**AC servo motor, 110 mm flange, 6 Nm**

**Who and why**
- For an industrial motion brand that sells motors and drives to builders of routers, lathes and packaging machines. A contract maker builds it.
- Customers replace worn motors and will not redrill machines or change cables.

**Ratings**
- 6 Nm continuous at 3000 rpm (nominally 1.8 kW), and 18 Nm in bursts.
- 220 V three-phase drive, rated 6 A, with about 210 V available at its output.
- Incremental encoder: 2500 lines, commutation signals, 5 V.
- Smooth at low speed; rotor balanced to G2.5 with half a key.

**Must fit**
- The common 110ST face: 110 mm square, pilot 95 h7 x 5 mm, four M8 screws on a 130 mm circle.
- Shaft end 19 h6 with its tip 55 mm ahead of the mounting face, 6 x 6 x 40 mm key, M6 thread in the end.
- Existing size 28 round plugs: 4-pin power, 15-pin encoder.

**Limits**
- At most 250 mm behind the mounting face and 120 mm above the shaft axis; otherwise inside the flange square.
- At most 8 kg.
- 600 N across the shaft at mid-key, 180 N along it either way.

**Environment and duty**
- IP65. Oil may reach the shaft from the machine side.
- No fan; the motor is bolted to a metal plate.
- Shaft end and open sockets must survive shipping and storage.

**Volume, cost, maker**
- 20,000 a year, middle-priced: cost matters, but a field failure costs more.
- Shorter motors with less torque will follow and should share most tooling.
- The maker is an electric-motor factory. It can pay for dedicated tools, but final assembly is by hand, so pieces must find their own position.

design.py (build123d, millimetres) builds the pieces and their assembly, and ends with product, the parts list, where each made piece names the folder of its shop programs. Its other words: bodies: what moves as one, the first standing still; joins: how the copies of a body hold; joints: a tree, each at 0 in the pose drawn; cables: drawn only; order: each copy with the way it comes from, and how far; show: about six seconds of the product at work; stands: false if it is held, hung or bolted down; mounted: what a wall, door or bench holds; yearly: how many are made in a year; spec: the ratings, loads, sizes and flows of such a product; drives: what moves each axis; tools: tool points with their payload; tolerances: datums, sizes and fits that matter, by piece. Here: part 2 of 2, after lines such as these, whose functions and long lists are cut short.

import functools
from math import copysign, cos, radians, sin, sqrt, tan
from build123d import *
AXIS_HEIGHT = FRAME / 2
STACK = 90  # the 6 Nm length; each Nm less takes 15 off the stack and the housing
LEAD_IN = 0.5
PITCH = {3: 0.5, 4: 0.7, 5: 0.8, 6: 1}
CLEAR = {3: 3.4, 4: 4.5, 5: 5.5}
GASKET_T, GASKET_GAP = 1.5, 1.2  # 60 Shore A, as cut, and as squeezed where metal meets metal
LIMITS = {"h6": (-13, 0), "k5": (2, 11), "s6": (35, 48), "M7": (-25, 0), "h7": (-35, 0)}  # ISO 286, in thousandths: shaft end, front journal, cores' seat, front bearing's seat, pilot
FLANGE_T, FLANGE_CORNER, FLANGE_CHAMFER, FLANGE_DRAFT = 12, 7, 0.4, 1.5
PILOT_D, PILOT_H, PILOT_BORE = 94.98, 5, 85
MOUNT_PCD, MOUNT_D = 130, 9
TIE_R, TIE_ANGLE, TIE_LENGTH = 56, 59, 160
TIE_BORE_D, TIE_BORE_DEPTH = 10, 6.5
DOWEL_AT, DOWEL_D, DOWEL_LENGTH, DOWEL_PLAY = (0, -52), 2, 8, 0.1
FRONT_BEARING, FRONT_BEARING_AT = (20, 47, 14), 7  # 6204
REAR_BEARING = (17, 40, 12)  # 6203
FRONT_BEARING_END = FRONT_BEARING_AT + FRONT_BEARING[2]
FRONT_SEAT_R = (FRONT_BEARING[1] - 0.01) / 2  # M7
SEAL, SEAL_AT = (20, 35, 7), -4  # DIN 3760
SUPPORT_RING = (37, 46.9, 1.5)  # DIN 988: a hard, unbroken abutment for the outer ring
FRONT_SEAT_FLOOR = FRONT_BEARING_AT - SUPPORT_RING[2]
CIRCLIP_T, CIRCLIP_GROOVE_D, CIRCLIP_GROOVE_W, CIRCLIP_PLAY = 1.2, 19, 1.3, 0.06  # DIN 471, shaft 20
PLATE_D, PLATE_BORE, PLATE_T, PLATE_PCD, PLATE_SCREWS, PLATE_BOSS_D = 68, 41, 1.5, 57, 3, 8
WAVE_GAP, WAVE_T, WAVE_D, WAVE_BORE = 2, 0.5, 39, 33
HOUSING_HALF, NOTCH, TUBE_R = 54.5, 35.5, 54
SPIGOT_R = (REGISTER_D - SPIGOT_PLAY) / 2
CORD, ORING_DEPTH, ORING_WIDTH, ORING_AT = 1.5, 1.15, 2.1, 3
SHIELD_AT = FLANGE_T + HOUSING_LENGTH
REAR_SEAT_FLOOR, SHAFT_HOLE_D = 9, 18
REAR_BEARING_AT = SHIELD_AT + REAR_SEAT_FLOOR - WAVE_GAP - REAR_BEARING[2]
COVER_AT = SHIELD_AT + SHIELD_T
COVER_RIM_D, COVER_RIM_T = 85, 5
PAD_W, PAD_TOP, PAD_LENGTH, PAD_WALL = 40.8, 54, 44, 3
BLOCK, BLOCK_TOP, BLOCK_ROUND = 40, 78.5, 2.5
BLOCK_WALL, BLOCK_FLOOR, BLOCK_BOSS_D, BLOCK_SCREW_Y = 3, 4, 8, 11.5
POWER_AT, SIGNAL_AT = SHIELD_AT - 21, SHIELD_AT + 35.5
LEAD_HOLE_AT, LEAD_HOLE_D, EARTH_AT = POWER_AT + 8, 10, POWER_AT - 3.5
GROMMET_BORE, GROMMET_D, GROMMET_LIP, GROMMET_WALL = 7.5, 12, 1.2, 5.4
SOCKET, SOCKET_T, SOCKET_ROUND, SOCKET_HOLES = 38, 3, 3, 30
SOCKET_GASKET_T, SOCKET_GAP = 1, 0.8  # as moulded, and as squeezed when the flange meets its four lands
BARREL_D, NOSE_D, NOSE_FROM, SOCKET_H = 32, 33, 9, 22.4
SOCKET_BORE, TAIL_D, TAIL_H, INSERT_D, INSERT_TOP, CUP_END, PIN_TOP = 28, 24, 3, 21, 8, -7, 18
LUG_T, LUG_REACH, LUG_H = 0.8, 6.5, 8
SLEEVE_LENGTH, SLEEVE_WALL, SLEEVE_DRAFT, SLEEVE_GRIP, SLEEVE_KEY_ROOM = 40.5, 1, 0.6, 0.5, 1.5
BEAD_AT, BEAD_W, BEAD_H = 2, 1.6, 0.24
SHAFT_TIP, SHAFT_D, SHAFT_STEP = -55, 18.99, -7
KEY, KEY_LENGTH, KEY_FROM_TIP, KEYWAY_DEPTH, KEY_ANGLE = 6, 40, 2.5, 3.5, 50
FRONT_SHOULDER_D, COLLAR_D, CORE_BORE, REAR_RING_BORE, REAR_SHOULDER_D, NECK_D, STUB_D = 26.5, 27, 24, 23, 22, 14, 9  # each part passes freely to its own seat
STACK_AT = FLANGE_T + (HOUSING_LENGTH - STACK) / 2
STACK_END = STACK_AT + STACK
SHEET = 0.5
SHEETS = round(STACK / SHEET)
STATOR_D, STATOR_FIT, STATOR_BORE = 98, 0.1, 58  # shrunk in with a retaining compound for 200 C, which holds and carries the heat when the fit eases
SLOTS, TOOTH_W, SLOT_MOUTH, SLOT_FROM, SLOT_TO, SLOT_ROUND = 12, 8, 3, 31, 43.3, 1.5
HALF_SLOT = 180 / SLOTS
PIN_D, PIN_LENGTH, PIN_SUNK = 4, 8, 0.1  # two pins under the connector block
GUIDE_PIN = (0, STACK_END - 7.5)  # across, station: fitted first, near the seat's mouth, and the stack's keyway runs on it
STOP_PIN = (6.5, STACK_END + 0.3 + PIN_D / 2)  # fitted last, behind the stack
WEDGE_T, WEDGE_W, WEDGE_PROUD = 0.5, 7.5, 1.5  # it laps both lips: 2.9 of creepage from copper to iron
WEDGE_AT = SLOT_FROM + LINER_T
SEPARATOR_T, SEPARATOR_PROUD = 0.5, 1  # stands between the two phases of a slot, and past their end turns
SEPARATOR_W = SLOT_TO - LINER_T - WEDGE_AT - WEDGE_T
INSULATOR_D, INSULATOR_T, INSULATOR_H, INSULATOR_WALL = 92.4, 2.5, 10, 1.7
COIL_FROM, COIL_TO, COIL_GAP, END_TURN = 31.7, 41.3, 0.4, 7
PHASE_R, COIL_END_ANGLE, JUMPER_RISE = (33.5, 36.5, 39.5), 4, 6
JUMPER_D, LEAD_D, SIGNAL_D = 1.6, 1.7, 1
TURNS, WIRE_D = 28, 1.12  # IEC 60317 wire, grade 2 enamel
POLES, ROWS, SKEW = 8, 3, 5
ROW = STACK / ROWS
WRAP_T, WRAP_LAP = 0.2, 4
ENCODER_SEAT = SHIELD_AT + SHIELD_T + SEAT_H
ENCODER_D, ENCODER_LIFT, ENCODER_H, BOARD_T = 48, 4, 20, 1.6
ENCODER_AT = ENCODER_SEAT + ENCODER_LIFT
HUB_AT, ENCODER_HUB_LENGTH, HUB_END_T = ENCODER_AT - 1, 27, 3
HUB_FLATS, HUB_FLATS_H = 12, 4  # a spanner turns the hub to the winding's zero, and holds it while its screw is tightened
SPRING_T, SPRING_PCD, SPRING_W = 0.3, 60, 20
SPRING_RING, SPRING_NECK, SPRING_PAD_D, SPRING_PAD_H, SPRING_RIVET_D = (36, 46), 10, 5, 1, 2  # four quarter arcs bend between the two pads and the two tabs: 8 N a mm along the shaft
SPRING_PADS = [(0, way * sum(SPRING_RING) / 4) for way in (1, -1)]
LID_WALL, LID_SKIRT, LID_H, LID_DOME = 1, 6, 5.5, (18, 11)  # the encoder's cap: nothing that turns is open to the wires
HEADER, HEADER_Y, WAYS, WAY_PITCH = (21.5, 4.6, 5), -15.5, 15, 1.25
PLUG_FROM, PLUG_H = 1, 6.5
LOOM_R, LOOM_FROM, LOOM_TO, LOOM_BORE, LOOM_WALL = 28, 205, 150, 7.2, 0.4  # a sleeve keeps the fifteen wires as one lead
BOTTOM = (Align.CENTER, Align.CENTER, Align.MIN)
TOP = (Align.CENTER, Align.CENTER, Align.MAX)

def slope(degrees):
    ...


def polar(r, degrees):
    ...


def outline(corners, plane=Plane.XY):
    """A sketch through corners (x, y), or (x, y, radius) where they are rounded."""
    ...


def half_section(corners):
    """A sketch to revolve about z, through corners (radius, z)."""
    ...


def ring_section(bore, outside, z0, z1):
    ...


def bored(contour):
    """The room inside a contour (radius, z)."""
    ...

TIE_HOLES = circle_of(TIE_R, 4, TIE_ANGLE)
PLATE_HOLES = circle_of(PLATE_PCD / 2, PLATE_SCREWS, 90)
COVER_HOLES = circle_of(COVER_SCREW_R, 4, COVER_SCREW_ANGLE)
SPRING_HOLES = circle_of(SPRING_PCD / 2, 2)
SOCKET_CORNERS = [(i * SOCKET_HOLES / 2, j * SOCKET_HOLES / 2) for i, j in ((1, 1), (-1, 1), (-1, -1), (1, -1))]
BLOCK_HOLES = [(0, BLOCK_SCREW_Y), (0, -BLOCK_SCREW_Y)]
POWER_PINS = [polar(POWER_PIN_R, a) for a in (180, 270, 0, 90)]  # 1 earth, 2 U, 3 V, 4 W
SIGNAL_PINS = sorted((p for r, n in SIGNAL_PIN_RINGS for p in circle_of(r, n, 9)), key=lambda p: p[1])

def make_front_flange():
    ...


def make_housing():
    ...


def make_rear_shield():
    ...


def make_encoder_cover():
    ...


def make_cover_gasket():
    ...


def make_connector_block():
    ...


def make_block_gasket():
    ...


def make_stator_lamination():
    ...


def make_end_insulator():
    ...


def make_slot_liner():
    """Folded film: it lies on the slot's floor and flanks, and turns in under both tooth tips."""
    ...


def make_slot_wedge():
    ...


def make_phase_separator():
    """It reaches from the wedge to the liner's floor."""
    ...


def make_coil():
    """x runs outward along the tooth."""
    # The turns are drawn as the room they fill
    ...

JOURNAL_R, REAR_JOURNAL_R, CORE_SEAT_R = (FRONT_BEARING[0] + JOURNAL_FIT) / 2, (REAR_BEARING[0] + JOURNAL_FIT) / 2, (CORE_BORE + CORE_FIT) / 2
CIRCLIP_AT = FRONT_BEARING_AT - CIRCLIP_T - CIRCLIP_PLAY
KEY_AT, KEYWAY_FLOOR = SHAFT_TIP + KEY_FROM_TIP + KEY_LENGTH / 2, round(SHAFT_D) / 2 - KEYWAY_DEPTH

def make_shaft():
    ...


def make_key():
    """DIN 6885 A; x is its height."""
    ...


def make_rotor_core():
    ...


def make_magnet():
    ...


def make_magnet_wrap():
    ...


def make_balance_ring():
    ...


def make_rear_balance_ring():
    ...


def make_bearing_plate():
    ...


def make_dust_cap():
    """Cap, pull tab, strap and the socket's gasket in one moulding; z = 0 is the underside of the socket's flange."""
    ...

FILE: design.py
@functools.cache
def sleeve_form(wall):
    """The room round the shaft's end and its key, grown by a wall; z = 0 is the mouth."""
    flare, end = SLEEVE_LENGTH * slope(SLEEVE_DRAFT), SLEEVE_LENGTH + wall
    r, top = (SHAFT_D - SLEEVE_GRIP) / 2 + wall, KEYWAY_FLOOR + KEY + SLEEVE_KEY_ROOM + wall + flare
    with BuildPart() as part:
        with BuildSketch():
            with Locations((top / 2, 0)):
                RectangleRounded(top, KEY + 0.2 + 2 * (wall + flare), 0.9 + wall)
        extrude(amount=end - 0.5, taper=SLEEVE_DRAFT)
        fillet(part.edges().group_by(Axis.Z)[-1], 0.6 + wall)
        bead = [] if wall else [(r + flare - z * slope(SLEEVE_DRAFT) - high, z) for high, z in ((0, BEAD_AT - BEAD_W / 2), (BEAD_H, BEAD_AT), (0, BEAD_AT + BEAD_W / 2))]
        revolve(bored([(r + flare, 0), *bead, (r, end, 0.4 + wall)]), Axis.Z)
    return part.part


def make_shaft_sleeve():
    """It stretches over the shaft's end, and grips with its closed end and with a bead at its mouth."""
    with BuildPart() as part:
        add(sleeve_form(SLEEVE_WALL))
        add(sleeve_form(0), mode=Mode.SUBTRACT)
    return part.part


# ---------------------------------------------------------------- bought: bearings, seals, screws
def ball_track(size, grow):
    """The section that the balls sweep."""
    bore, outside, width = size
    with BuildSketch(Plane.XZ) as sketch:
        with Locations(((bore + outside) / 4, width / 2)):
            Circle(0.15 * (outside - bore) + grow)
    return sketch.sketch


def bearing_inner(size, corner, shoulder_d):
    bore, _, width = size
    with BuildPart() as part:
        revolve(half_section([(bore / 2, 0, corner), (shoulder_d / 2, 0), (shoulder_d / 2, width), (bore / 2, width, corner)]), Axis.Z)
        revolve(ball_track(size, 0.02), Axis.Z, mode=Mode.SUBTRACT)
    return part.part


def bearing_outer(size, corner, shoulder_d, lip_d):
    # The balls and the two sunk seals are drawn as one with the outer ring
    _, outside, width = size
    r, lip = shoulder_d / 2 + 0.1, lip_d / 2
    with BuildPart() as part:
        revolve(half_section([(r, 0.5), (lip, 0.5), (lip, 0), (outside / 2, 0, corner), (outside / 2, width, corner), (lip, width), (lip, width - 0.5), (r, width - 0.5)]), Axis.Z)
        revolve(ball_track(size, 0), Axis.Z)
    return part.part


def make_front_bearing_inner():
    return bearing_inner(FRONT_BEARING, 1, 28.6)


def make_front_bearing_outer():
    return bearing_outer(FRONT_BEARING, 1, 28.6, 40)


def make_rear_bearing_inner():
    return bearing_inner(REAR_BEARING, 0.6, 24.4)


def make_rear_bearing_outer():
    return bearing_outer(REAR_BEARING, 0.6, 24.4, 33)


def make_support_ring():
    bore, outside, thick = SUPPORT_RING
    with BuildPart() as part:
        revolve(ring_section(bore, outside, 0, thick), Axis.Z)
    return part.part


def make_shaft_seal():
    """Its lip and spring face outward, against the machine's oil."""
    r, outside, width = SEAL[0] / 2, SEAL[1] / 2 + 0.1, SEAL[2]
    with BuildPart() as part:
        revolve(half_section([
            (outside, 0, 0.4), (outside, width, 0.5), (r + 1, width), (r + 1, 4), (r - 0.1, 2.6), (r - 0.1, 2.2), (r + 0.8, 1),
            (r + 2.8, 1, 0.6), (r + 2.8, 5, 0.8), (outside - 1.6, 5, 0.8), (outside - 1.6, 0, 0.4),
        ]), Axis.Z)
    return part.part


def make_o_ring():
    with BuildPart() as part:
        Torus(SPIGOT_R - ORING_DEPTH / 2, CORD / 2)
    return part.part


def make_lead_grommet():
    """z = 0 is the housing's top band; the lower lip snaps into the bore."""
    bore, neck, lip, under = GROMMET_BORE / 2, LEAD_HOLE_D / 2, GROMMET_D / 2, -GROMMET_WALL
    with BuildPart() as part:
        revolve(half_section([
            (bore, GROMMET_LIP, 0.5), (lip, GROMMET_LIP, 0.5), (lip, 0), (neck, 0), (neck, under), (lip - 0.3, under), (neck - 0.3, under - GROMMET_LIP), (bore, under - GROMMET_LIP, 0.5),
        ]), Axis.Z)
    return part.part


def make_circlip():
    r = CIRCLIP_GROOVE_D / 2
    with BuildPart() as part:
        with BuildSketch():
            with Locations((0, -0.5)):
                Circle(r + 2.1)
            with Locations((2.6, r + 1.7), (-2.6, r + 1.7)):
                Circle(2.1)
                Circle(1, mode=Mode.SUBTRACT)
            Circle(r, mode=Mode.SUBTRACT)
            with Locations((0, r)):
                Rectangle(1.4, 10, mode=Mode.SUBTRACT)
        extrude(amount=CIRCLIP_T)
    return part.part


def make_wave_washer():
    """Three waves, drawn 0.2 higher than their gap."""
    swing = (WAVE_GAP + 0.2 - WAVE_T) / 2
    rims = [Edge.make_spline([(*polar(d / 2, a), swing * cos(radians(3 * a))) for a in range(0, 360, 15)], periodic=True) for d in (WAVE_BORE, WAVE_D)]
    with BuildPart() as part:
        extrude(Face.make_surface_from_curves(*rims), amount=WAVE_T, dir=(0, 0, 1))
    return part.part


def shank(d, length):
    return [(d / 2, 0), (d / 2, 0.6 * PITCH[d] - length), (d / 2 - 0.6 * PITCH[d], -length), (0, -length)]


def cap_screw(d, length):
    """ISO 4762"""
    head, key = {4: (7, 3), 5: (8.5, 4)}[d]
    with BuildPart() as part:
        revolve(half_section([(0, d), (head / 2 - d / 10, d), (head / 2, 0.9 * d), (head / 2, 0), *shank(d, length)]), Axis.Z)
        with BuildSketch(Plane.XY.offset(d)):
            RegularPolygon(key / 2, 6, major_radius=False)
        extrude(amount=-0.55 * d, mode=Mode.SUBTRACT)
    return part.part


def washer_screw(d, length):
    """An ISO 7045 pan head screw with a captive spring washer and a plain one; z = 0 is under the washers."""
    head, high, washer, stack = {3: (5.6, 2.4, 7, 1.2), 4: (8, 3.1, 9, 1.6)}[d]
    with BuildPart() as part:
        revolve(half_section([
            (0, stack + high), (head / 2, stack + high, 0.6 * high), (head / 2, stack), (head / 2 - 0.3, stack), (head / 2, stack - 0.2),
            (head / 2, stack / 2 - 0.1), (washer / 2, stack / 2 - 0.1), (washer / 2, 0), *shank(d, length - stack),
        ]), Axis.Z)
        with BuildSketch(Plane.XY.offset(stack + high)):
            Rectangle(d, d / 4)
            Rectangle(d / 4, d)
        extrude(amount=-0.6 * high, mode=Mode.SUBTRACT)
    return part.part


def make_tie_screw():
    return cap_screw(5, TIE_LENGTH)


def make_plate_screw():
    return cap_screw(4, 8)


def make_block_screw():
    return cap_screw(4, 10)


def make_cover_screw():
    return cap_screw(4, 12)


def make_socket_screw():
    return washer_screw(3, 10)


def make_tab_screw():
    return washer_screw(3, 6)


def make_earth_screw():
    return washer_screw(4, 8)


def parallel_pin(d, length):
    """ISO 2338"""
    with BuildPart() as part:
        Cylinder(d / 2, length, align=BOTTOM)
        chamfer(part.edges().filter_by(GeomType.CIRCLE), max(d / 10, 0.3))
    return part.part


def make_dowel():
    return parallel_pin(DOWEL_D, DOWEL_LENGTH)


def make_stator_pin():
    return parallel_pin(PIN_D, PIN_LENGTH)


def make_earth_lug():
    with BuildPart() as part:
        with BuildSketch():
            Circle(4)
            with Locations((-LUG_REACH / 2, 0)):
                Rectangle(LUG_REACH, 3.2)
            Circle(2.15, mode=Mode.SUBTRACT)
        extrude(amount=LUG_T)
        with Locations((-LUG_REACH, 0, 0)):
            Cylinder(1.7, LUG_H, align=BOTTOM)
        with Locations((-LUG_REACH, 0, LUG_H)):
            Cylinder(0.8, 4, align=TOP, mode=Mode.SUBTRACT)
    return part.part


# ---------------------------------------------------------------- bought: sockets, their insides
INSERT_CONTOUR = [(INSERT_D / 2, -TAIL_H), (INSERT_D / 2, 2), (INSERT_D / 2 + 1.5, 2), (INSERT_D / 2 + 1.5, 5), (INSERT_D / 2, 5), (INSERT_D / 2, INSERT_TOP)]


def make_socket_shell():
    with BuildPart() as part:
        with BuildSketch():
            RectangleRounded(SOCKET, SOCKET, SOCKET_ROUND)
            with Locations(*SOCKET_CORNERS):
                Circle(CLEAR[3] / 2, mode=Mode.SUBTRACT)
        extrude(amount=SOCKET_T)
        fillet(part.faces().sort_by(Axis.Z)[-1].outer_wire().edges(), 0.4)
        revolve(bored([
            (TAIL_D / 2 - LEAD_IN, -TAIL_H), (TAIL_D / 2, LEAD_IN - TAIL_H), (TAIL_D / 2, 1), (BARREL_D / 2, 1), (BARREL_D / 2, NOSE_FROM - LEAD_IN),
            (NOSE_D / 2, NOSE_FROM), (NOSE_D / 2, SOCKET_H - 1), (NOSE_D / 2 - 1, SOCKET_H),
        ]), Axis.Z)
        revolve(bored([*INSERT_CONTOUR, (SOCKET_BORE / 2, INSERT_TOP), (SOCKET_BORE / 2, SOCKET_H)]), Axis.Z, mode=Mode.SUBTRACT)
        with Locations((-SOCKET_BORE / 2, 0, INSERT_TOP)):  # keys the plug
            Box(3, 2.5, SOCKET_H - INSERT_TOP - 2, align=BOTTOM)
    return part.part


def socket_insert(pins, d):
    with BuildPart() as part:
        revolve(bored(INSERT_CONTOUR), Axis.Z)
        with Locations(*pins):
            Cylinder(d / 2, 4 * INSERT_TOP, mode=Mode.SUBTRACT)
    return part.part


def socket_pin(d):
    """A round-nosed pin, with a collar above the insert and a solder cup below it."""
    with BuildPart() as part:
        revolve(half_section([
            (0, PIN_TOP), (d / 2, PIN_TOP, 0.4 * d), (d / 2, INSERT_TOP + 1), (0.8 * d, INSERT_TOP + 1), (0.8 * d, INSERT_TOP), (d / 2, INSERT_TOP),
            (d / 2, -TAIL_H), (0.8 * d, -TAIL_H), (0.8 * d, CUP_END), (0.45 * d, CUP_END), (0.45 * d, CUP_END + 3), (0, CUP_END + 3),
        ]), Axis.Z)
    return part.part


def make_power_insert():
    return socket_insert(POWER_PINS, 2.5)


def make_signal_insert():
    return socket_insert(SIGNAL_PINS, 1.5)


def make_power_pin():
    return socket_pin(2.5)


def make_signal_pin():
    return socket_pin(1.5)


# ---------------------------------------------------------------- bought: encoder
def make_encoder_body():
    r = ENCODER_D / 2
    with BuildPart() as part:
        revolve(half_section([(NECK_D / 2 + 0.05, 0), (r, 0), (r, ENCODER_H), (r - 2, ENCODER_H), (r - 2, ENCODER_H - 7), (NECK_D / 2 + 0.05, ENCODER_H - 7)]), Axis.Z)
        with Locations(*SPRING_PADS):
            Cylinder(SPRING_PAD_D / 2, SPRING_PAD_H, align=TOP)
            Cylinder(SPRING_RIVET_D / 2, SPRING_PAD_H + SPRING_T, align=TOP)
        with Locations(*[(x, y, -SPRING_PAD_H - SPRING_T) for x, y in SPRING_PADS]):
            Cylinder(SPRING_RIVET_D, SPRING_PAD_H, align=TOP)
    return part.part


def make_encoder_hub():
    """The hollow shaft, with the code disc."""
    r, disc, floor = NECK_D / 2, ENCODER_H - 3, ENCODER_HUB_LENGTH - HUB_END_T
    with BuildPart() as part:
        revolve(half_section([
            (STUB_D / 2 + LEAD_IN, 0), (r, 0), (r, disc), (20.5, disc), (20.5, disc + 1), (r, disc + 1), (r, ENCODER_HUB_LENGTH), (CLEAR[4] / 2, ENCODER_HUB_LENGTH),
            (CLEAR[4] / 2, floor), (STUB_D / 2, floor), (STUB_D / 2, LEAD_IN),
        ]), Axis.Z)
        with Locations(*[(way * (HUB_FLATS + NECK_D) / 2, 0, ENCODER_HUB_LENGTH) for way in (1, -1)]):
            Box(NECK_D, NECK_D, HUB_FLATS_H, align=TOP, mode=Mode.SUBTRACT)
    return part.part


def make_encoder_spring():
    """The spring plate: a flat ring that gives along the shaft and is stiff about it, and two tabs, slotted to trim the zero."""
    knee, tip, lift = ENCODER_D / 2 + 1.5, SPRING_PCD / 2 + 4, ENCODER_LIFT - SPRING_PAD_H
    tab = [(knee, lift), (knee, SPRING_T), (tip, SPRING_T), (tip, 0), (knee - SPRING_T, 0), (knee - SPRING_T, lift)]
    with BuildPart() as part:
        with BuildSketch(Plane.XY.offset(lift)):
            Circle(SPRING_RING[1] / 2)
            Rectangle(2 * knee, SPRING_NECK)
            Circle(SPRING_RING[0] / 2, mode=Mode.SUBTRACT)
            with Locations(*SPRING_PADS):
                Circle(SPRING_RIVET_D / 2, mode=Mode.SUBTRACT)
        extrude(amount=-SPRING_T)
        for way in (1, -1):
            extrude(outline([(way * x, z) for x, z in tab], Plane.XZ), amount=SPRING_W / 2, both=True)
        with BuildSketch():
            for middle in (0, 180):
                SlotArc(Edge.make_three_point_arc(*[polar(SPRING_PCD / 2, middle + a) for a in (-11, 0, 11)]), CLEAR[3])
        extrude(amount=SPRING_T, mode=Mode.SUBTRACT)
    return part.part


def make_encoder_cap():
    """It grips the body, stands on the board's rim, and closes over the hub and its screw; z = 0 is the board's underside."""
    r, dome, high = ENCODER_D / 2 - 0.05, LID_DOME[0] / 2, LID_DOME[1] + BOARD_T
    with BuildPart() as part:
        revolve(half_section([
            (r + LEAD_IN, -LID_SKIRT), (r + LID_WALL, -LID_SKIRT), (r + LID_WALL, LID_H, 1.5), (dome, LID_H), (dome, high, 1.5), (0, high),
            (0, high - LID_WALL), (dome - LID_WALL, high - LID_WALL), (dome - LID_WALL, LID_H - LID_WALL), (r - 2, LID_H - LID_WALL), (r - 2, BOARD_T), (r, BOARD_T), (r, LEAD_IN - LID_SKIRT),
        ]), Axis.Z)
        with Locations((0, HEADER_Y, BOARD_T)):
            Box(HEADER[0] + 0.6, HEADER[1] + 0.6, LID_H, align=BOTTOM, mode=Mode.SUBTRACT)
    return part.part


def make_lead_sleeve():
    with BuildPart() as part:
        with BuildSketch(Plane.XZ):
            with Locations((LOOM_R, 0)):
                Circle(LOOM_BORE / 2 + LOOM_WALL)
                Circle(LOOM_BORE / 2, mode=Mode.SUBTRACT)
        revolve(axis=Axis.Z, revolution_arc=LOOM_FROM - LOOM_TO)
    return part.part


def make_encoder_board():
    """With its sensor chip, two line drivers and the keyed header."""
    with BuildPart() as part:
        with BuildSketch():
            Circle(ENCODER_D / 2 - 0.5)
            Circle(NECK_D / 2 + 1, mode=Mode.SUBTRACT)
        extrude(amount=BOARD_T)
        with Locations((0, 15.5, BOARD_T)):
            Box(7, 7, 1.2, align=BOTTOM)
        with Locations((15, 2, BOARD_T), (-15, 2, BOARD_T)):
            Box(4, 10, 1.6, align=BOTTOM)
        with Locations((0, HEADER_Y, BOARD_T)):
            Box(*HEADER, align=BOTTOM)
        with BuildSketch(Plane.XY.offset(BOARD_T + PLUG_FROM)):
            add(plug_section(0.06))
        extrude(amount=HEADER[2], mode=Mode.SUBTRACT)
    return part.part


def plug_section(play):
    with BuildSketch() as sketch:
        with Locations((0, HEADER_Y)):
            Rectangle(HEADER[0] - 1.4 - play, HEADER[1] - 1.4 - play)
        with Locations((4, HEADER_Y + HEADER[1] / 2 - 1)):
            Rectangle(2 - play, 2)
    return sketch.sketch


def make_encoder_plug():
    with BuildPart() as part:
        extrude(plug_section(0), amount=PLUG_H)
    return part.part


# ---------------------------------------------------------------- places
def on_axis(station, turn=0, flip=False):
    """A piece on the shaft's axis, turned about it; flipped, its z points forward."""
    return Pos(station, 0, AXIS_HEIGHT) * Plane.YZ.location * Rot(0, 0, turn) * Rot(0, 180 * flip, 0)


def off_axis(station, point, flip=False):
    return on_axis(station) * Pos(*point) * Rot(0, 180 * flip, 0)


def on_top(station, height, point=(0, 0)):
    return Pos(station + point[0], point[1], AXIS_HEIGHT + height)


SOCKETS = [(POWER_AT, BLOCK_TOP + SOCKET_GAP), (SIGNAL_AT, PAD_TOP + SOCKET_GAP)]
TEETH = [60 + k * 2 * HALF_SLOT for k in range(SLOTS)]  # U, V, W in turn
CORE_PLACES = [(STACK_AT + k * ROW, KEY_ANGLE + (k - 1) * SKEW) for k in range(ROWS)]
MAGNET_PLACES = [(station + ROW / 2, turn + p * 360 / POLES) for station, turn in CORE_PLACES for p in range(POLES)]  # magnetised after wrapping, north and south in turn
STACK_MIDDLE = STACK_AT + STACK / 2
BOARD_AT = ENCODER_AT + ENCODER_H
PLUG_END = BOARD_AT + BOARD_T + PLUG_FROM + PLUG_H
LOOM_AT = PLUG_END + 8

if __name__ == "__main__":
    lamination, insulator, liner, wedge, coil = make_stator_lamination(), make_end_insulator(), make_slot_liner(), make_slot_wedge(), make_coil()
    core, magnet, cap, shell = make_rotor_core(), make_magnet(), make_dust_cap(), make_socket_shell()
    tie_screw, plate_screw, block_screw, cover_screw = make_tie_screw(), make_plate_screw(), make_block_screw(), make_cover_screw()
    socket_screw, tab_screw, dowel, power_pin, signal_pin = make_socket_screw(), make_tab_screw(), make_dowel(), make_power_pin(), make_signal_pin()
    o_ring, separator, stator_pin = make_o_ring(), make_phase_separator(), make_stator_pin()
    assembly = Compound(children=[
        on_axis(0) * make_front_flange(),  # Front flange-1
        on_axis(FLANGE_T) * make_housing(),  # Housing-1
        on_axis(SHIELD_AT) * make_rear_shield(),  # Rear shield-1
        on_axis(COVER_AT) * make_encoder_cover(),  # Encoder cover-1
        on_axis(COVER_AT + GASKET_GAP - GASKET_T) * make_cover_gasket(),  # Cover gasket-1
        on_top(POWER_AT, HOUSING_HALF) * make_connector_block(),  # Connector block-1
        on_top(POWER_AT, HOUSING_HALF - (GASKET_T - GASKET_GAP) / 2) * make_block_gasket(),  # Block gasket-1
        *[on_axis(STACK_AT + k * SHEET) * lamination for k in range(SHEETS)],  # Stator lamination
        *[on_top(station, HOUSING_HALF - PIN_SUNK - PIN_LENGTH, (0, across)) * stator_pin for across, station in (GUIDE_PIN, STOP_PIN)],  # Stator pin
        on_axis(STACK_AT, flip=True) * insulator,  # End insulator-1
        on_axis(STACK_END) * insulator,  # End insulator-2
        *[on_axis(STACK_AT - INSULATOR_T, a + HALF_SLOT) * liner for a in TEETH],  # Slot liner
        *[on_axis(STACK_MIDDLE, a + HALF_SLOT) * Plane.YZ.offset(WEDGE_AT).location * wedge for a in TEETH],  # Slot wedge
        *[on_axis(STACK_MIDDLE, a + HALF_SLOT) * Pos(WEDGE_AT + WEDGE_T + SEPARATOR_W / 2, SEPARATOR_T / 2) * Plane.XZ.location * separator for a in TEETH],  # Phase separator
        *[on_axis(STACK_MIDDLE, a) * coil for a in TEETH],  # Stator coil
        on_axis(0, KEY_ANGLE) * make_shaft(),  # Shaft-1
        on_axis(KEY_AT, KEY_ANGLE) * Pos(KEYWAY_FLOOR, 0) * make_key(),  # Key-1
        *[on_axis(*place) * core for place in CORE_PLACES],  # Rotor core
        *[on_axis(*place) * magnet for place in MAGNET_PLACES],  # Rotor magnet
        on_axis(STACK_AT - WRAP_LAP) * make_magnet_wrap(),  # Magnet wrap-1
        on_axis(STACK_AT, flip=True) * make_balance_ring(),  # Balance ring-1
        on_axis(STACK_END) * make_rear_balance_ring(),  # Rear balance ring-1
        on_axis(SHAFT_TIP + SLEEVE_LENGTH, KEY_ANGLE + 180, flip=True) * make_shaft_sleeve(),  # Shaft sleeve-1
        on_axis(FRONT_SEAT_FLOOR) * make_support_ring(),  # Support ring-1
        on_axis(FRONT_BEARING_AT) * make_front_bearing_inner(),  # Front bearing inner-1
        on_axis(FRONT_BEARING_AT) * make_front_bearing_outer(),  # Front bearing outer-1
        on_axis(REAR_BEARING_AT) * make_rear_bearing_inner(),  # Rear bearing inner-1
        on_axis(REAR_BEARING_AT) * make_rear_bearing_outer(),  # Rear bearing outer-1
        on_axis(FRONT_BEARING_END) * make_bearing_plate(),  # Bearing plate-1
        *[off_axis(FRONT_BEARING_END + PLATE_T, p) * plate_screw for p in PLATE_HOLES],  # Plate screw
        on_axis(CIRCLIP_AT) * make_circlip(),  # Circlip-1
        on_axis(SHIELD_AT + REAR_SEAT_FLOOR - (WAVE_GAP + WAVE_T) / 2) * make_wave_washer(),  # Wave washer-1
        on_axis(SEAL_AT) * make_shaft_seal(),  # Shaft seal-1
        *[on_axis(station) * o_ring for station in (FLANGE_T + ORING_AT, SHIELD_AT - ORING_AT)],  # O-ring
        *[off_axis(station - DOWEL_LENGTH / 2, DOWEL_AT) * dowel for station in (FLANGE_T, SHIELD_AT)],  # Dowel
        *[off_axis(TIE_BORE_DEPTH, p, flip=True) * tie_screw for p in TIE_HOLES],  # Tie screw
        on_axis(ENCODER_AT) * make_encoder_body(),  # Encoder body-1
        on_axis(HUB_AT) * make_encoder_hub(),  # Encoder hub-1
        on_axis(ENCODER_SEAT) * make_encoder_spring(),  # Encoder spring plate-1
        on_axis(BOARD_AT) * make_encoder_board(),  # Encoder board-1
        on_axis(BOARD_AT) * make_encoder_cap(),  # Encoder cap-1
        on_axis(BOARD_AT + BOARD_T + PLUG_FROM) * make_encoder_plug(),  # Encoder plug-1
        on_axis(LOOM_AT, LOOM_TO) * make_lead_sleeve(),  # Lead sleeve-1
        on_axis(HUB_AT + ENCODER_HUB_LENGTH) * cover_screw,  # Encoder screw-1
        *[off_axis(ENCODER_SEAT + SPRING_T, p) * tab_screw for p in SPRING_HOLES],  # Tab screw
        *[off_axis(COVER_AT + COVER_RIM_T, p) * cover_screw for p in COVER_HOLES],  # Cover screw
        *[on_top(POWER_AT, HOUSING_HALF + BLOCK_FLOOR, p) * block_screw for p in BLOCK_HOLES],  # Block screw

        on_top(LEAD_HOLE_AT, HOUSING_HALF) * make_lead_grommet(),  # Lead grommet-1
        on_top(EARTH_AT, HOUSING_HALF) * make_earth_lug(),  # Earth lug-1
        on_top(EARTH_AT, HOUSING_HALF + LUG_T) * make_earth_screw(),  # Earth screw-1
        on_top(*SOCKETS[0]) * shell,  # Power socket-1
        on_top(*SOCKETS[0]) * make_power_insert(),  # Power insert-1
        *[on_top(*SOCKETS[0], p) * power_pin for p in POWER_PINS],  # Power pin
        on_top(*SOCKETS[1]) * shell,  # Signal socket-1
        on_top(*SOCKETS[1]) * make_signal_insert(),  # Signal insert-1
        *[on_top(*SOCKETS[1], p) * signal_pin for p in SIGNAL_PINS],  # Signal pin
        *[on_top(station, height + SOCKET_T, p) * socket_screw for station, height in SOCKETS for p in SOCKET_CORNERS],  # Socket screw
        *[on_top(*socket) * cap for socket in SOCKETS],  # Dust cap
    ])


# ---------------------------------------------------------------- product
def copies(piece, count, first=1):
    return [f"{piece}-{k}" for k in range(first, first + count)]


def made(folder, material, finish, **more):
    return {"folder": folder, "material": material, "finish": finish, **more}


def bought(name, material, finish, **more):
    return {"bought": name, "material": material, "finish": finish, **more}


def standard(name, finish="zinc steel"):
    return {"bought": name, "finish": finish}


def male(d, start, end):
    return {"male": True, "d": d, "pitch": PITCH[d], "from": [0, 0, start], "to": [0, 0, end]}


def with_washers(d, length, stack):
    return bought(f"pan head screw M{d}x{length} with captive washers", "steel", "zinc steel", threads=[male(d, 0, stack - length)])


def locked(d, length, threaded=None):
    return bought(f"socket head screw M{d}x{length}, class 8.8, with a locking patch", "steel", "zinc steel", threads=[male(d, (threaded or length) - length, -length)])


def held(r, z, size):
    """A round face about the piece's axis, and the band that it is made to."""
    return {"at": [0, -r, z], "size": size}


def fitted(r, z, fit):
    """Such a face, held to that class of its nominal size."""
    return held(r, z, [round(round(2 * r) + limit / 1000 - 2 * r, 3) for limit in LIMITS[fit]])


def put(names, way=None, travel=0, **more):
    return {"put": [names] if isinstance(names, str) else names, **({"from": way, "travel": travel} if way else {}), **more}


def point(station, r, degrees):
    y, z = polar(r, degrees)
    return [station, y, AXIS_HEIGHT + z]


def outward(degrees):
    return [0, *polar(1, degrees)]


def wire(d, finish, *way):
    """A cable through (point, direction) stops."""
    return {"d": d, "finish": finish, "through": [["frame", *stop] for stop in way]}


def coil_end(k, way):
    """Where the wire of coil k starts (-1) or ends (1); each phase keeps to its own radius."""
    return point(COIL_FACE, PHASE_R[k % 3], TEETH[k] + way * COIL_END_ANGLE)


def cup(socket, pin):
    return [socket[0] + pin[0], pin[1], AXIS_HEIGHT + socket[1] + CUP_END]


def jumper(k):
    """From the end of a coil to the start of the next one of its phase."""
    arc = [(point(COIL_FACE + JUMPER_RISE, PHASE_R[k % 3], TEETH[k] + a), outward(TEETH[k] + a + 90)) for a in (15, 45, 75)]
    return wire(JUMPER_D, "#e8e0c8 plastic", (coil_end(k, 1), REAR), *arc, (coil_end(k + 3, -1), FRONT))


def star_link(k):
    """Joins the ends of two phases."""
    middle = TEETH[k] + HALF_SLOT + COIL_END_ANGLE
    crown = point(COIL_FACE + 1.5 * JUMPER_RISE, (PHASE_R[k % 3] + PHASE_R[k % 3 + 1]) / 2, middle)
    return wire(JUMPER_D, "#e8e0c8 plastic", (coil_end(k, 1), REAR), (crown, outward(middle + 90)), (coil_end(k + 1, 1), FRONT))


def slack_turn(name):
    """A lead's loop inside the connector block, which lets the socket lift off for soldering."""
    return [
        ([POWER_AT + polar(r, angle)[0], polar(r, angle)[1], AXIS_HEIGHT + height], [*polar(cos(radians(climb)), heading), sin(radians(climb))])
        for r, angle, height, heading, climb in SLACK[name]
    ]


def phase_lead(k, finish, bend):
    """From the start of a phase, up through the grommet and round the block to its pin."""
    x, y = polar(GROMMET_BORE / 2 - LEAD_D, 90 - 90 * k)
    through_wall = [([LEAD_HOLE_AT + x, y, AXIS_HEIGHT + HOUSING_HALF - depth], UP) for depth in (GROMMET_WALL - 2, 0)]
    return wire(LEAD_D, finish, (coil_end(k, -1), REAR), bend, *through_wall, *slack_turn("UVW"[k]), (cup(SOCKETS[0], POWER_PINS[k + 1]), UP))


def earth_lead():
    """It has more slack than the shortest phase lead, so that it is not the first to part."""
    lug = [EARTH_AT - LUG_REACH, 0, AXIS_HEIGHT + HOUSING_HALF + LUG_H]
    stops = [(lug, UP), *slack_turn("earth"), (cup(SOCKETS[0], POWER_PINS[0]), UP)]
    return wire(LEAD_D, "green-yellow plastic", *[(at, [-v for v in way]) for at, way in stops[::-1]])


def signal_wire(k):
    """From the encoder's plug, behind its cap and through the sleeve, to its pin; the slack lets the cover lift off with the plug in."""
    start = [PLUG_END, (k - WAYS // 2) * WAY_PITCH, AXIS_HEIGHT + HEADER_Y]
    back, out = (k % 3 - 1) * WAY_PITCH, (k // 3 - 2) * WAY_PITCH
    loop = [(point(LOOM_AT + back, LOOM_R + out, a), outward(a - 90)) for a in (LOOM_FROM, (LOOM_FROM + LOOM_TO) / 2, LOOM_TO)]
    rise = (point(PLUG_END + 2 + back, 33 + out, 112), [-0.7, 0.5, 0.5])
    return wire(SIGNAL_D, f"{SIGNAL_COLOURS[k % len(SIGNAL_COLOURS)]} plastic", (start, REAR), *loop, rise, (cup(SOCKETS[1], SIGNAL_PINS[k]), UP))


COIL_FACE = STACK_END + INSULATOR_T + END_TURN
SLACK = {  # about the power socket's axis: radius, angle, height, heading, climb
    "U": [(11, 40, 64, 115, 30), (13, 125, 64, 210, 0), (12, 200, 63, 310, 10), (7, 250, 67, 5, 40)],
    "V": [(15, 20, 64, 90, 35), (15, 140, 67, 240, 15), (16, 210, 69, 295, 30), (14, 275, 67, 35, -5), (6, 330, 67, 75, 35)],
    "W": [(7, 320, 62, 235, 45), (14, 220, 69, 135, 5), (12, 175, 65, 55, -45), (7, 120, 64, 5, 30)],
    "earth": [(9, 220, 73, 300, 25), (13, 345, 74, 65, 10), (15, 55, 74, 155, -5), (9, 130, 65, 255, 5)],
}
SIGNAL_COLOURS = ("grey", "red", "black", "white", "blue", "brown", "orange")
FRONT, REAR, UP = [-1, 0, 0], [1, 0, 0], [0, 0, 1]
KEY_SIDE = outward(KEY_ANGLE)
LAMINATIONS, COILS, MAGNETS = copies("Stator lamination", SHEETS), copies("Stator coil", SLOTS), copies("Rotor magnet", ROWS * POLES)
LINERS, WEDGES, SEPARATORS = copies("Slot liner", SLOTS), copies("Slot wedge", SLOTS), copies("Phase separator", SLOTS)
CORES, RINGS = copies("Rotor core", ROWS), ["Balance ring-1", "Rear balance ring-1"]
ENCODER = "hollow-shaft incremental encoder 48 mm, 2500 lines with UVW, 5 V 0.2 A"
POWER_SOCKET, SIGNAL_SOCKET = "flange socket size 28, 4 pins, 500 V 25 A, conductive black shell", "flange socket size 28, 15 pins, 5 A"
POWER_PARTS = ["Power socket-1", "Power insert-1", *copies("Power pin", 4)]
SIGNAL_PARTS = ["Signal socket-1", "Signal insert-1", *copies("Signal pin", WAYS)]
ENCODER_PARTS = ["Encoder body-1", "Encoder hub-1", "Encoder spring plate-1", "Encoder board-1"]
BLACK = "#161618 paint"

product = {
    "name": "AC servo motor 110ST, 6 Nm, 3000 rpm",
    "yearly": 20000,
    "pieces": {
        "Front flange": made("front_flange", "aluminium A380", BLACK),  # its turned faces are bright metal
        "Housing": made("housing", "aluminium 6063-T6", BLACK),
        "Rear shield": made("rear_shield", "aluminium A380", BLACK),
        "Encoder cover": made("encoder_cover", "aluminium A380", "#f0283a paint"),
        "Connector block": made("connector_block", "aluminium A380", BLACK),
        "Cover gasket": made("cover_gasket", "rubber NBR", "black rubber"),
        "Block gasket": made("block_gasket", "rubber NBR", "black rubber"),
        "Stator lamination": made("stator_lamination", "electrical steel M400-50A", "steel"),
        "End insulator": made("end_insulator", "PBT-GF30 V0", "black plastic"),
        "Slot liner": made("slot_liner", "PET", "white plastic", flexible=True),
        "Slot wedge": made("slot_wedge", "PET", "white plastic", flexible=True),
        "Phase separator": made("phase_separator", "PET", "white plastic", flexible=True),
        "Shaft": made("shaft", "steel C45", "steel"),
        "Rotor core": made("rotor_core", "sintered steel", "steel"),
        "Balance ring": made("balance_ring", "aluminium 6061-T6", "aluminium"),
        "Rear balance ring": made("rear_balance_ring", "aluminium 6061-T6", "aluminium"),
        "Bearing plate": made("bearing_plate", "galvanised steel DX51D", "zinc steel"),
        "Dust cap": made("dust_cap", "rubber NBR", "black rubber"),
        "Shaft sleeve": made("shaft_sleeve", "LDPE", "clear", flexible=True),
        "Stator coil": bought(f"enamelled copper wire {WIRE_D} mm class F, {TURNS} turns, motor winding 220 V 6 A, 60 V/krpm and 1.0 Nm/A at 20 C", "copper", "copper", grams=57),
        "Rotor magnet": bought("NdFeB arc magnet N42SH, nickel-plated", "NdFeB", "nickel", grams=11.2),
        "Magnet wrap": bought("glass-fibre banding tape with epoxy resin", "glass fibre", "#cfcab0 plastic", grams=6),
        "Key": bought(f"parallel key DIN 6885 A {KEY}x{KEY}x{KEY_LENGTH}", "steel", "steel"),
        "Front bearing inner": standard("BEARING 6204", "steel"),
        "Front bearing outer": standard("BEARING 6204", "steel"),
        "Rear bearing inner": standard("BEARING 6203", "steel"),
        "Rear bearing outer": standard("BEARING 6203", "steel"),
        "Support ring": bought("shim ring DIN 988 37x47x1.5", "spring steel", "steel"),
        "Circlip": bought("circlip DIN 471 20x1.2", "spring steel", "blackened steel", flexible=True),
        "Wave washer": bought("wave spring washer 33x39x0.5, free height 3.5, 100 N at 2", "spring steel", "blackened steel", flexible=True),
        "Shaft seal": bought("radial shaft seal DIN 3760 20x35x7", "rubber NBR", "black rubber", grams=7),
        "O-ring": bought("O-ring 96x1.5", "rubber NBR", "black rubber"),
        "Lead grommet": bought(f"cable grommet for a {LEAD_HOLE_D} mm hole in a {GROMMET_WALL} mm wall", "silicone", "black rubber"),
        "Dowel": standard(f"ISO2338 {DOWEL_D}x{DOWEL_LENGTH}", "steel"),
        "Stator pin": standard(f"ISO2338 {PIN_D}x{PIN_LENGTH}", "steel"),
        "Tie screw": locked(5, TIE_LENGTH, 25),
        "Plate screw": locked(4, 8),
        "Block screw": locked(4, 10),
        "Cover screw": locked(4, 12),
        "Encoder screw": locked(4, 12),
        "Socket screw": with_washers(3, 10, 1.2),
        "Tab screw": with_washers(3, 6, 1.2),
        "Earth screw": with_washers(4, 8, 1.6),
        "Earth lug": bought("ring terminal M4 for 1 mm2, angled", "copper", "tin"),
        "Encoder body": bought(ENCODER, "aluminium", "aluminium", grams=70),
        "Encoder hub": bought(ENCODER, "stainless steel", "steel", grams=22),
        "Encoder spring plate": bought(ENCODER, "stainless steel", "steel", grams=2.5),
        "Encoder board": bought(ENCODER, "FR4", "#1c5a32 plastic", grams=8),
        "Encoder cap": bought(ENCODER, "PBT-GF30 V0", "black plastic", grams=6),
        "Lead sleeve": bought("silicone sleeving, bore 7 mm", "silicone", "black rubber"),
        "Encoder plug": bought("keyed crimp plug with friction lock, 15 ways, pitch 1.25", "PA6", "white plastic", grams=1),
        "Power socket": bought(POWER_SOCKET, "zinc", BLACK, grams=48),
        "Power insert": bought(POWER_SOCKET, "PBT-GF30 V0", "black plastic", grams=6),
        "Power pin": bought(POWER_SOCKET, "brass", "gold", grams=1),
        "Signal socket": bought(SIGNAL_SOCKET, "zinc", BLACK, grams=48),
        "Signal insert": bought(SIGNAL_SOCKET, "PBT-GF30 V0", "black plastic", grams=6),
        "Signal pin": bought(SIGNAL_SOCKET, "brass", "gold", grams=0.4),
    },
    "bodies": {
        "frame": ["Housing-1"],
        "rotor": [
            "Shaft-1", "Key-1", *CORES, *MAGNETS, "Magnet wrap-1", *RINGS, "Shaft sleeve-1",
            "Front bearing inner-1", "Rear bearing inner-1", "Circlip-1", "Encoder hub-1", "Encoder screw-1",
        ],
    },
    "joins": [
        *[[a, b, "glue"] for a, b in zip(LAMINATIONS, LAMINATIONS[1:])],  # bonding varnish, cured in the stacking press
        *[[sheet, "Housing-1", "press"] for sheet in LAMINATIONS],  # the housing is shrunk on, over retaining compound
        ["End insulator-1", LAMINATIONS[0], "glue"], ["End insulator-2", LAMINATIONS[-1], "glue"],  # by the dip varnish
        *[[film, "End insulator-1", "glue"] for film in LINERS],  # the varnish holds them along the whole slot
        *[[film, liner, "glue"] for films in (WEDGES, SEPARATORS) for film, liner in zip(films, LINERS)],  # by the dip varnish
        *[[c, end, "tie"] for c in COILS for end in copies("End insulator", 2)],  # wound round the tooth and its insulators
        *[[part, "Shaft-1", "press"] for part in (*CORES, *RINGS, "Key-1", "Front bearing inner-1", "Rear bearing inner-1", "Shaft sleeve-1")],
        *[[m, CORES[k // POLES], "glue"] for k, m in enumerate(MAGNETS)],
        *[["Magnet wrap-1", r, "glue"] for r in RINGS],  # its resin bonds it to the magnets too
        ["Circlip-1", "Shaft-1", "snap"], ["Lead grommet-1", "Housing-1", "snap"],
        ["Shaft seal-1", "Front flange-1", "press"], ["Front bearing outer-1", "Front flange-1", "press"],
        ["Dowel-1", "Front flange-1", "press"], ["Dowel-2", "Rear shield-1", "press"], *[[pin, "Housing-1", "press"] for pin in copies("Stator pin", 2)],
        ["Cover gasket-1", "Encoder cover-1", "glue"],  # cut from self-adhesive sheet
        ["Encoder cap-1", "Encoder body-1", "press"], ["Encoder plug-1", "Encoder board-1", "press"],
    ],
    "tolerances": {
        "Shaft": {"features": [fitted(SHAFT_D / 2, KEY_AT, "h6"), fitted(JOURNAL_R, FRONT_BEARING_AT + FRONT_BEARING[2] / 2, "k5"), fitted(CORE_SEAT_R, STACK_MIDDLE, "s6")]},
        "Rotor core": {"features": [held(CORE_BORE / 2, ROW / 2, "H7")]},
        "Front flange": {"features": [fitted(PILOT_D / 2, -PILOT_H / 2, "h7"), fitted(FRONT_SEAT_R, FRONT_BEARING_AT + FRONT_BEARING[2] / 2, "M7")]},
        "Housing": {"features": [held(STATOR_D / 2, STACK_MIDDLE - FLANGE_T, "H7")]},
        "Stator lamination": {"features": [held((STATOR_D + STATOR_FIT) / 2, SHEET / 2, [-STATOR_FIT / 2, STATOR_FIT / 2])]},
    },
    "joints": [{"name": "shaft", "type": "hinge", "on": "frame", "moves": "rotor", "at": [FRONT_BEARING_AT + FRONT_BEARING[2] / 2, 0, AXIS_HEIGHT], "axis": FRONT}],
    "drives": [{"joint": "shaft", "by": ["Stator coil-1", "Rotor magnet-1"], "rated": 6, "peak": 18, "speed": 18000, "brake": False}],
    "tools": [{"on": "Shaft-1", "at": [KEY_AT, 0, AXIS_HEIGHT], "payload_kg": 60}],
    # Supply: both rails come from the servo drive in its cabinet, which also holds the breaker, the overload trip, the stop circuit and the braking resistor.
    #   220 V three-phase, 6 A rated and 19 A peak (6.5 A and 20 A when hot): power socket pins 2, 3, 4 -> leads U, V, W of 1 mm2 -> four coils in series -> star.
    #   Earth: power socket pin 1 -> ring lug under its own screw in the housing; flange, shield, block, cover and both socket shells meet it on unpainted faces.
    #   5 V 0.2 A: signal socket pins 2, 3 -> plug -> encoder board; pin 1 is the shield, pins 4 to 15 carry A, B, Z, U, V, W as pairs.
    # The winding is rated at 20 C: 60 V per 1000 rpm between lines and 1.0 Nm per ampere. Hot means magnets at 90 C.
    # About 190 W of loss leave by the ribs and by a metal mounting plate. There is no brake, fan or temperature sensor.
    "cables": [
        phase_lead(0, "black plastic", (point(LEAD_HOLE_AT + 2.5, 37, 72), outward(130))),
        phase_lead(1, "blue plastic", (point(LEAD_HOLE_AT + 2, 44, 89), UP)),
        phase_lead(2, "brown plastic", (point(LEAD_HOLE_AT + 2.5, 40, 103), outward(35))),
        earth_lead(),
        *[jumper(k) for k in range(SLOTS - 3)],
        *[star_link(k) for k in (SLOTS - 3, SLOTS - 2)],
        *[signal_wire(k) for k in range(WAYS)],
    ],
    "order": [
        {"group": "stator", "steps": [
            put(LAMINATIONS[0]), *[put(sheet, REAR, 5) for sheet in LAMINATIONS[1:]],
            put("End insulator-1", FRONT, 20), put("End insulator-2", REAR, 20), put(LINERS, REAR, 110),
            put(COILS, in_place="wound"), put(WEDGES, REAR, 110), put(SEPARATORS, REAR, 120),
        ]},
        {"group": "cores", "steps": [put(CORES[0]), *[put(c, REAR, 10) for c in CORES[1:]]]},
        # The stacked cores go on at 280 C. The wrapped rotor is balanced in two planes to G2.5 (15 g mm), with half a key, by putty in the rings' cups
        {"group": "armature", "steps": [
            put("Shaft-1"), put("@cores", REAR, 170), put(RINGS[0], FRONT, 100),
            *[put(m, outward(a), 15) for m, (_, a) in zip(MAGNETS, MAGNET_PLACES)],
            put(RINGS[1], REAR, 80), put("Magnet wrap-1", in_place="wound"), put(["Rear bearing inner-1", "Rear bearing outer-1"], REAR, 60),
        ]},
        {"group": "drive end", "steps": [
            put("Front flange-1"), put("Dowel-1", REAR, 20), put("O-ring-1", REAR, 20), put("Support ring-1", REAR, 30), put(["Front bearing inner-1", "Front bearing outer-1"], REAR, 30),
            put("Bearing plate-1", REAR, 20), put(copies("Plate screw", PLATE_SCREWS), REAR, 20), put("@armature", REAR, 100), put("Circlip-1", FRONT, 80), put("Shaft seal-1", FRONT, 80),
        ]},
        {"group": "rear end", "steps": [put("Rear shield-1"), put("Dowel-2", FRONT, 20), put("O-ring-2", FRONT, 20), put("Wave washer-1", FRONT, 30)]},
        # A cap's strap bends: its gasket goes on over the socket's tail, and the cap is shut only after the screws
        {"group": "power socket", "steps": [put(POWER_PARTS), put("Dust cap-1", UP, 30)]},
        {"group": "signal socket", "steps": [put(SIGNAL_PARTS), put("Dust cap-2", UP, 30)]},
        {"group": "cover", "steps": [put("Encoder cover-1"), put("Cover gasket-1", FRONT, 20), put("@signal socket", UP, 30), put(copies("Socket screw", 4, 5), UP, 30)]},
        # The housing is at 180 C and 0.27 larger than the stack, which turns freely until its keyway has found the guide pin.
        put("Housing-1"), put("Stator pin-1", UP, 15), put("@stator", REAR, 150), put("Stator pin-2", UP, 15), put("Lead grommet-1", UP, 15),
        put("@drive end", FRONT, 210), put("@rear end", REAR, 60), put(copies("Tie screw", 4), FRONT, 180),
        put("Earth lug-1", UP, 20), put("Earth screw-1", UP, 20), put("Block gasket-1", UP, 20), put("Connector block-1", UP, 30), put(copies("Block screw", 2), UP, 40),
        put("@power socket", UP, 30), put(copies("Socket screw", 4), UP, 30),
        # Direct current from U to V holds the rotor while the hub is turned by its flats to the U edge and screwed fast; the tabs' slots trim the rest.
        put(ENCODER_PARTS, REAR, 40), put(copies("Tab screw", 2), REAR, 40), put("Encoder screw-1", REAR, 20), put("Encoder cap-1", REAR, 25),
        put("Encoder plug-1", REAR, 15), put("Lead sleeve-1", in_place="threaded"),
        put("@cover", REAR, 60), put(copies("Cover screw", 4), REAR, 60), put("Key-1", KEY_SIDE, 15), put("Shaft sleeve-1", FRONT, 50),
    ],
    "show": [{"move": {"shaft": 90}, "seconds": 1}, {"move": {"shaft": -90}, "seconds": 1.5}, {"move": {"shaft": 1080}, "seconds": 3.5}],
    "stands": False,
    "mounted": ["Front flange-1"],
    "spec": {
        "grams": 6700,
        "size": [275, 110, 159],
        "mates": [["Front flange-1", f"PCD {MOUNT_PCD}"], ["Shaft-1", "M6"]],
        "volts": 220, "watts": 1800, "ip": 65,
        "loads": [
            {"on": "Shaft-1", "newtons": 600, "way": [0, 0, -1], "at": [KEY_AT, 0, AXIS_HEIGHT]},
            {"on": "Shaft-1", "newtons": 180, "way": REAR, "at": [SHAFT_TIP, 0, AXIS_HEIGHT]},
            {"joint": "shaft", "newton_metres": 18},
        ],
    },
}
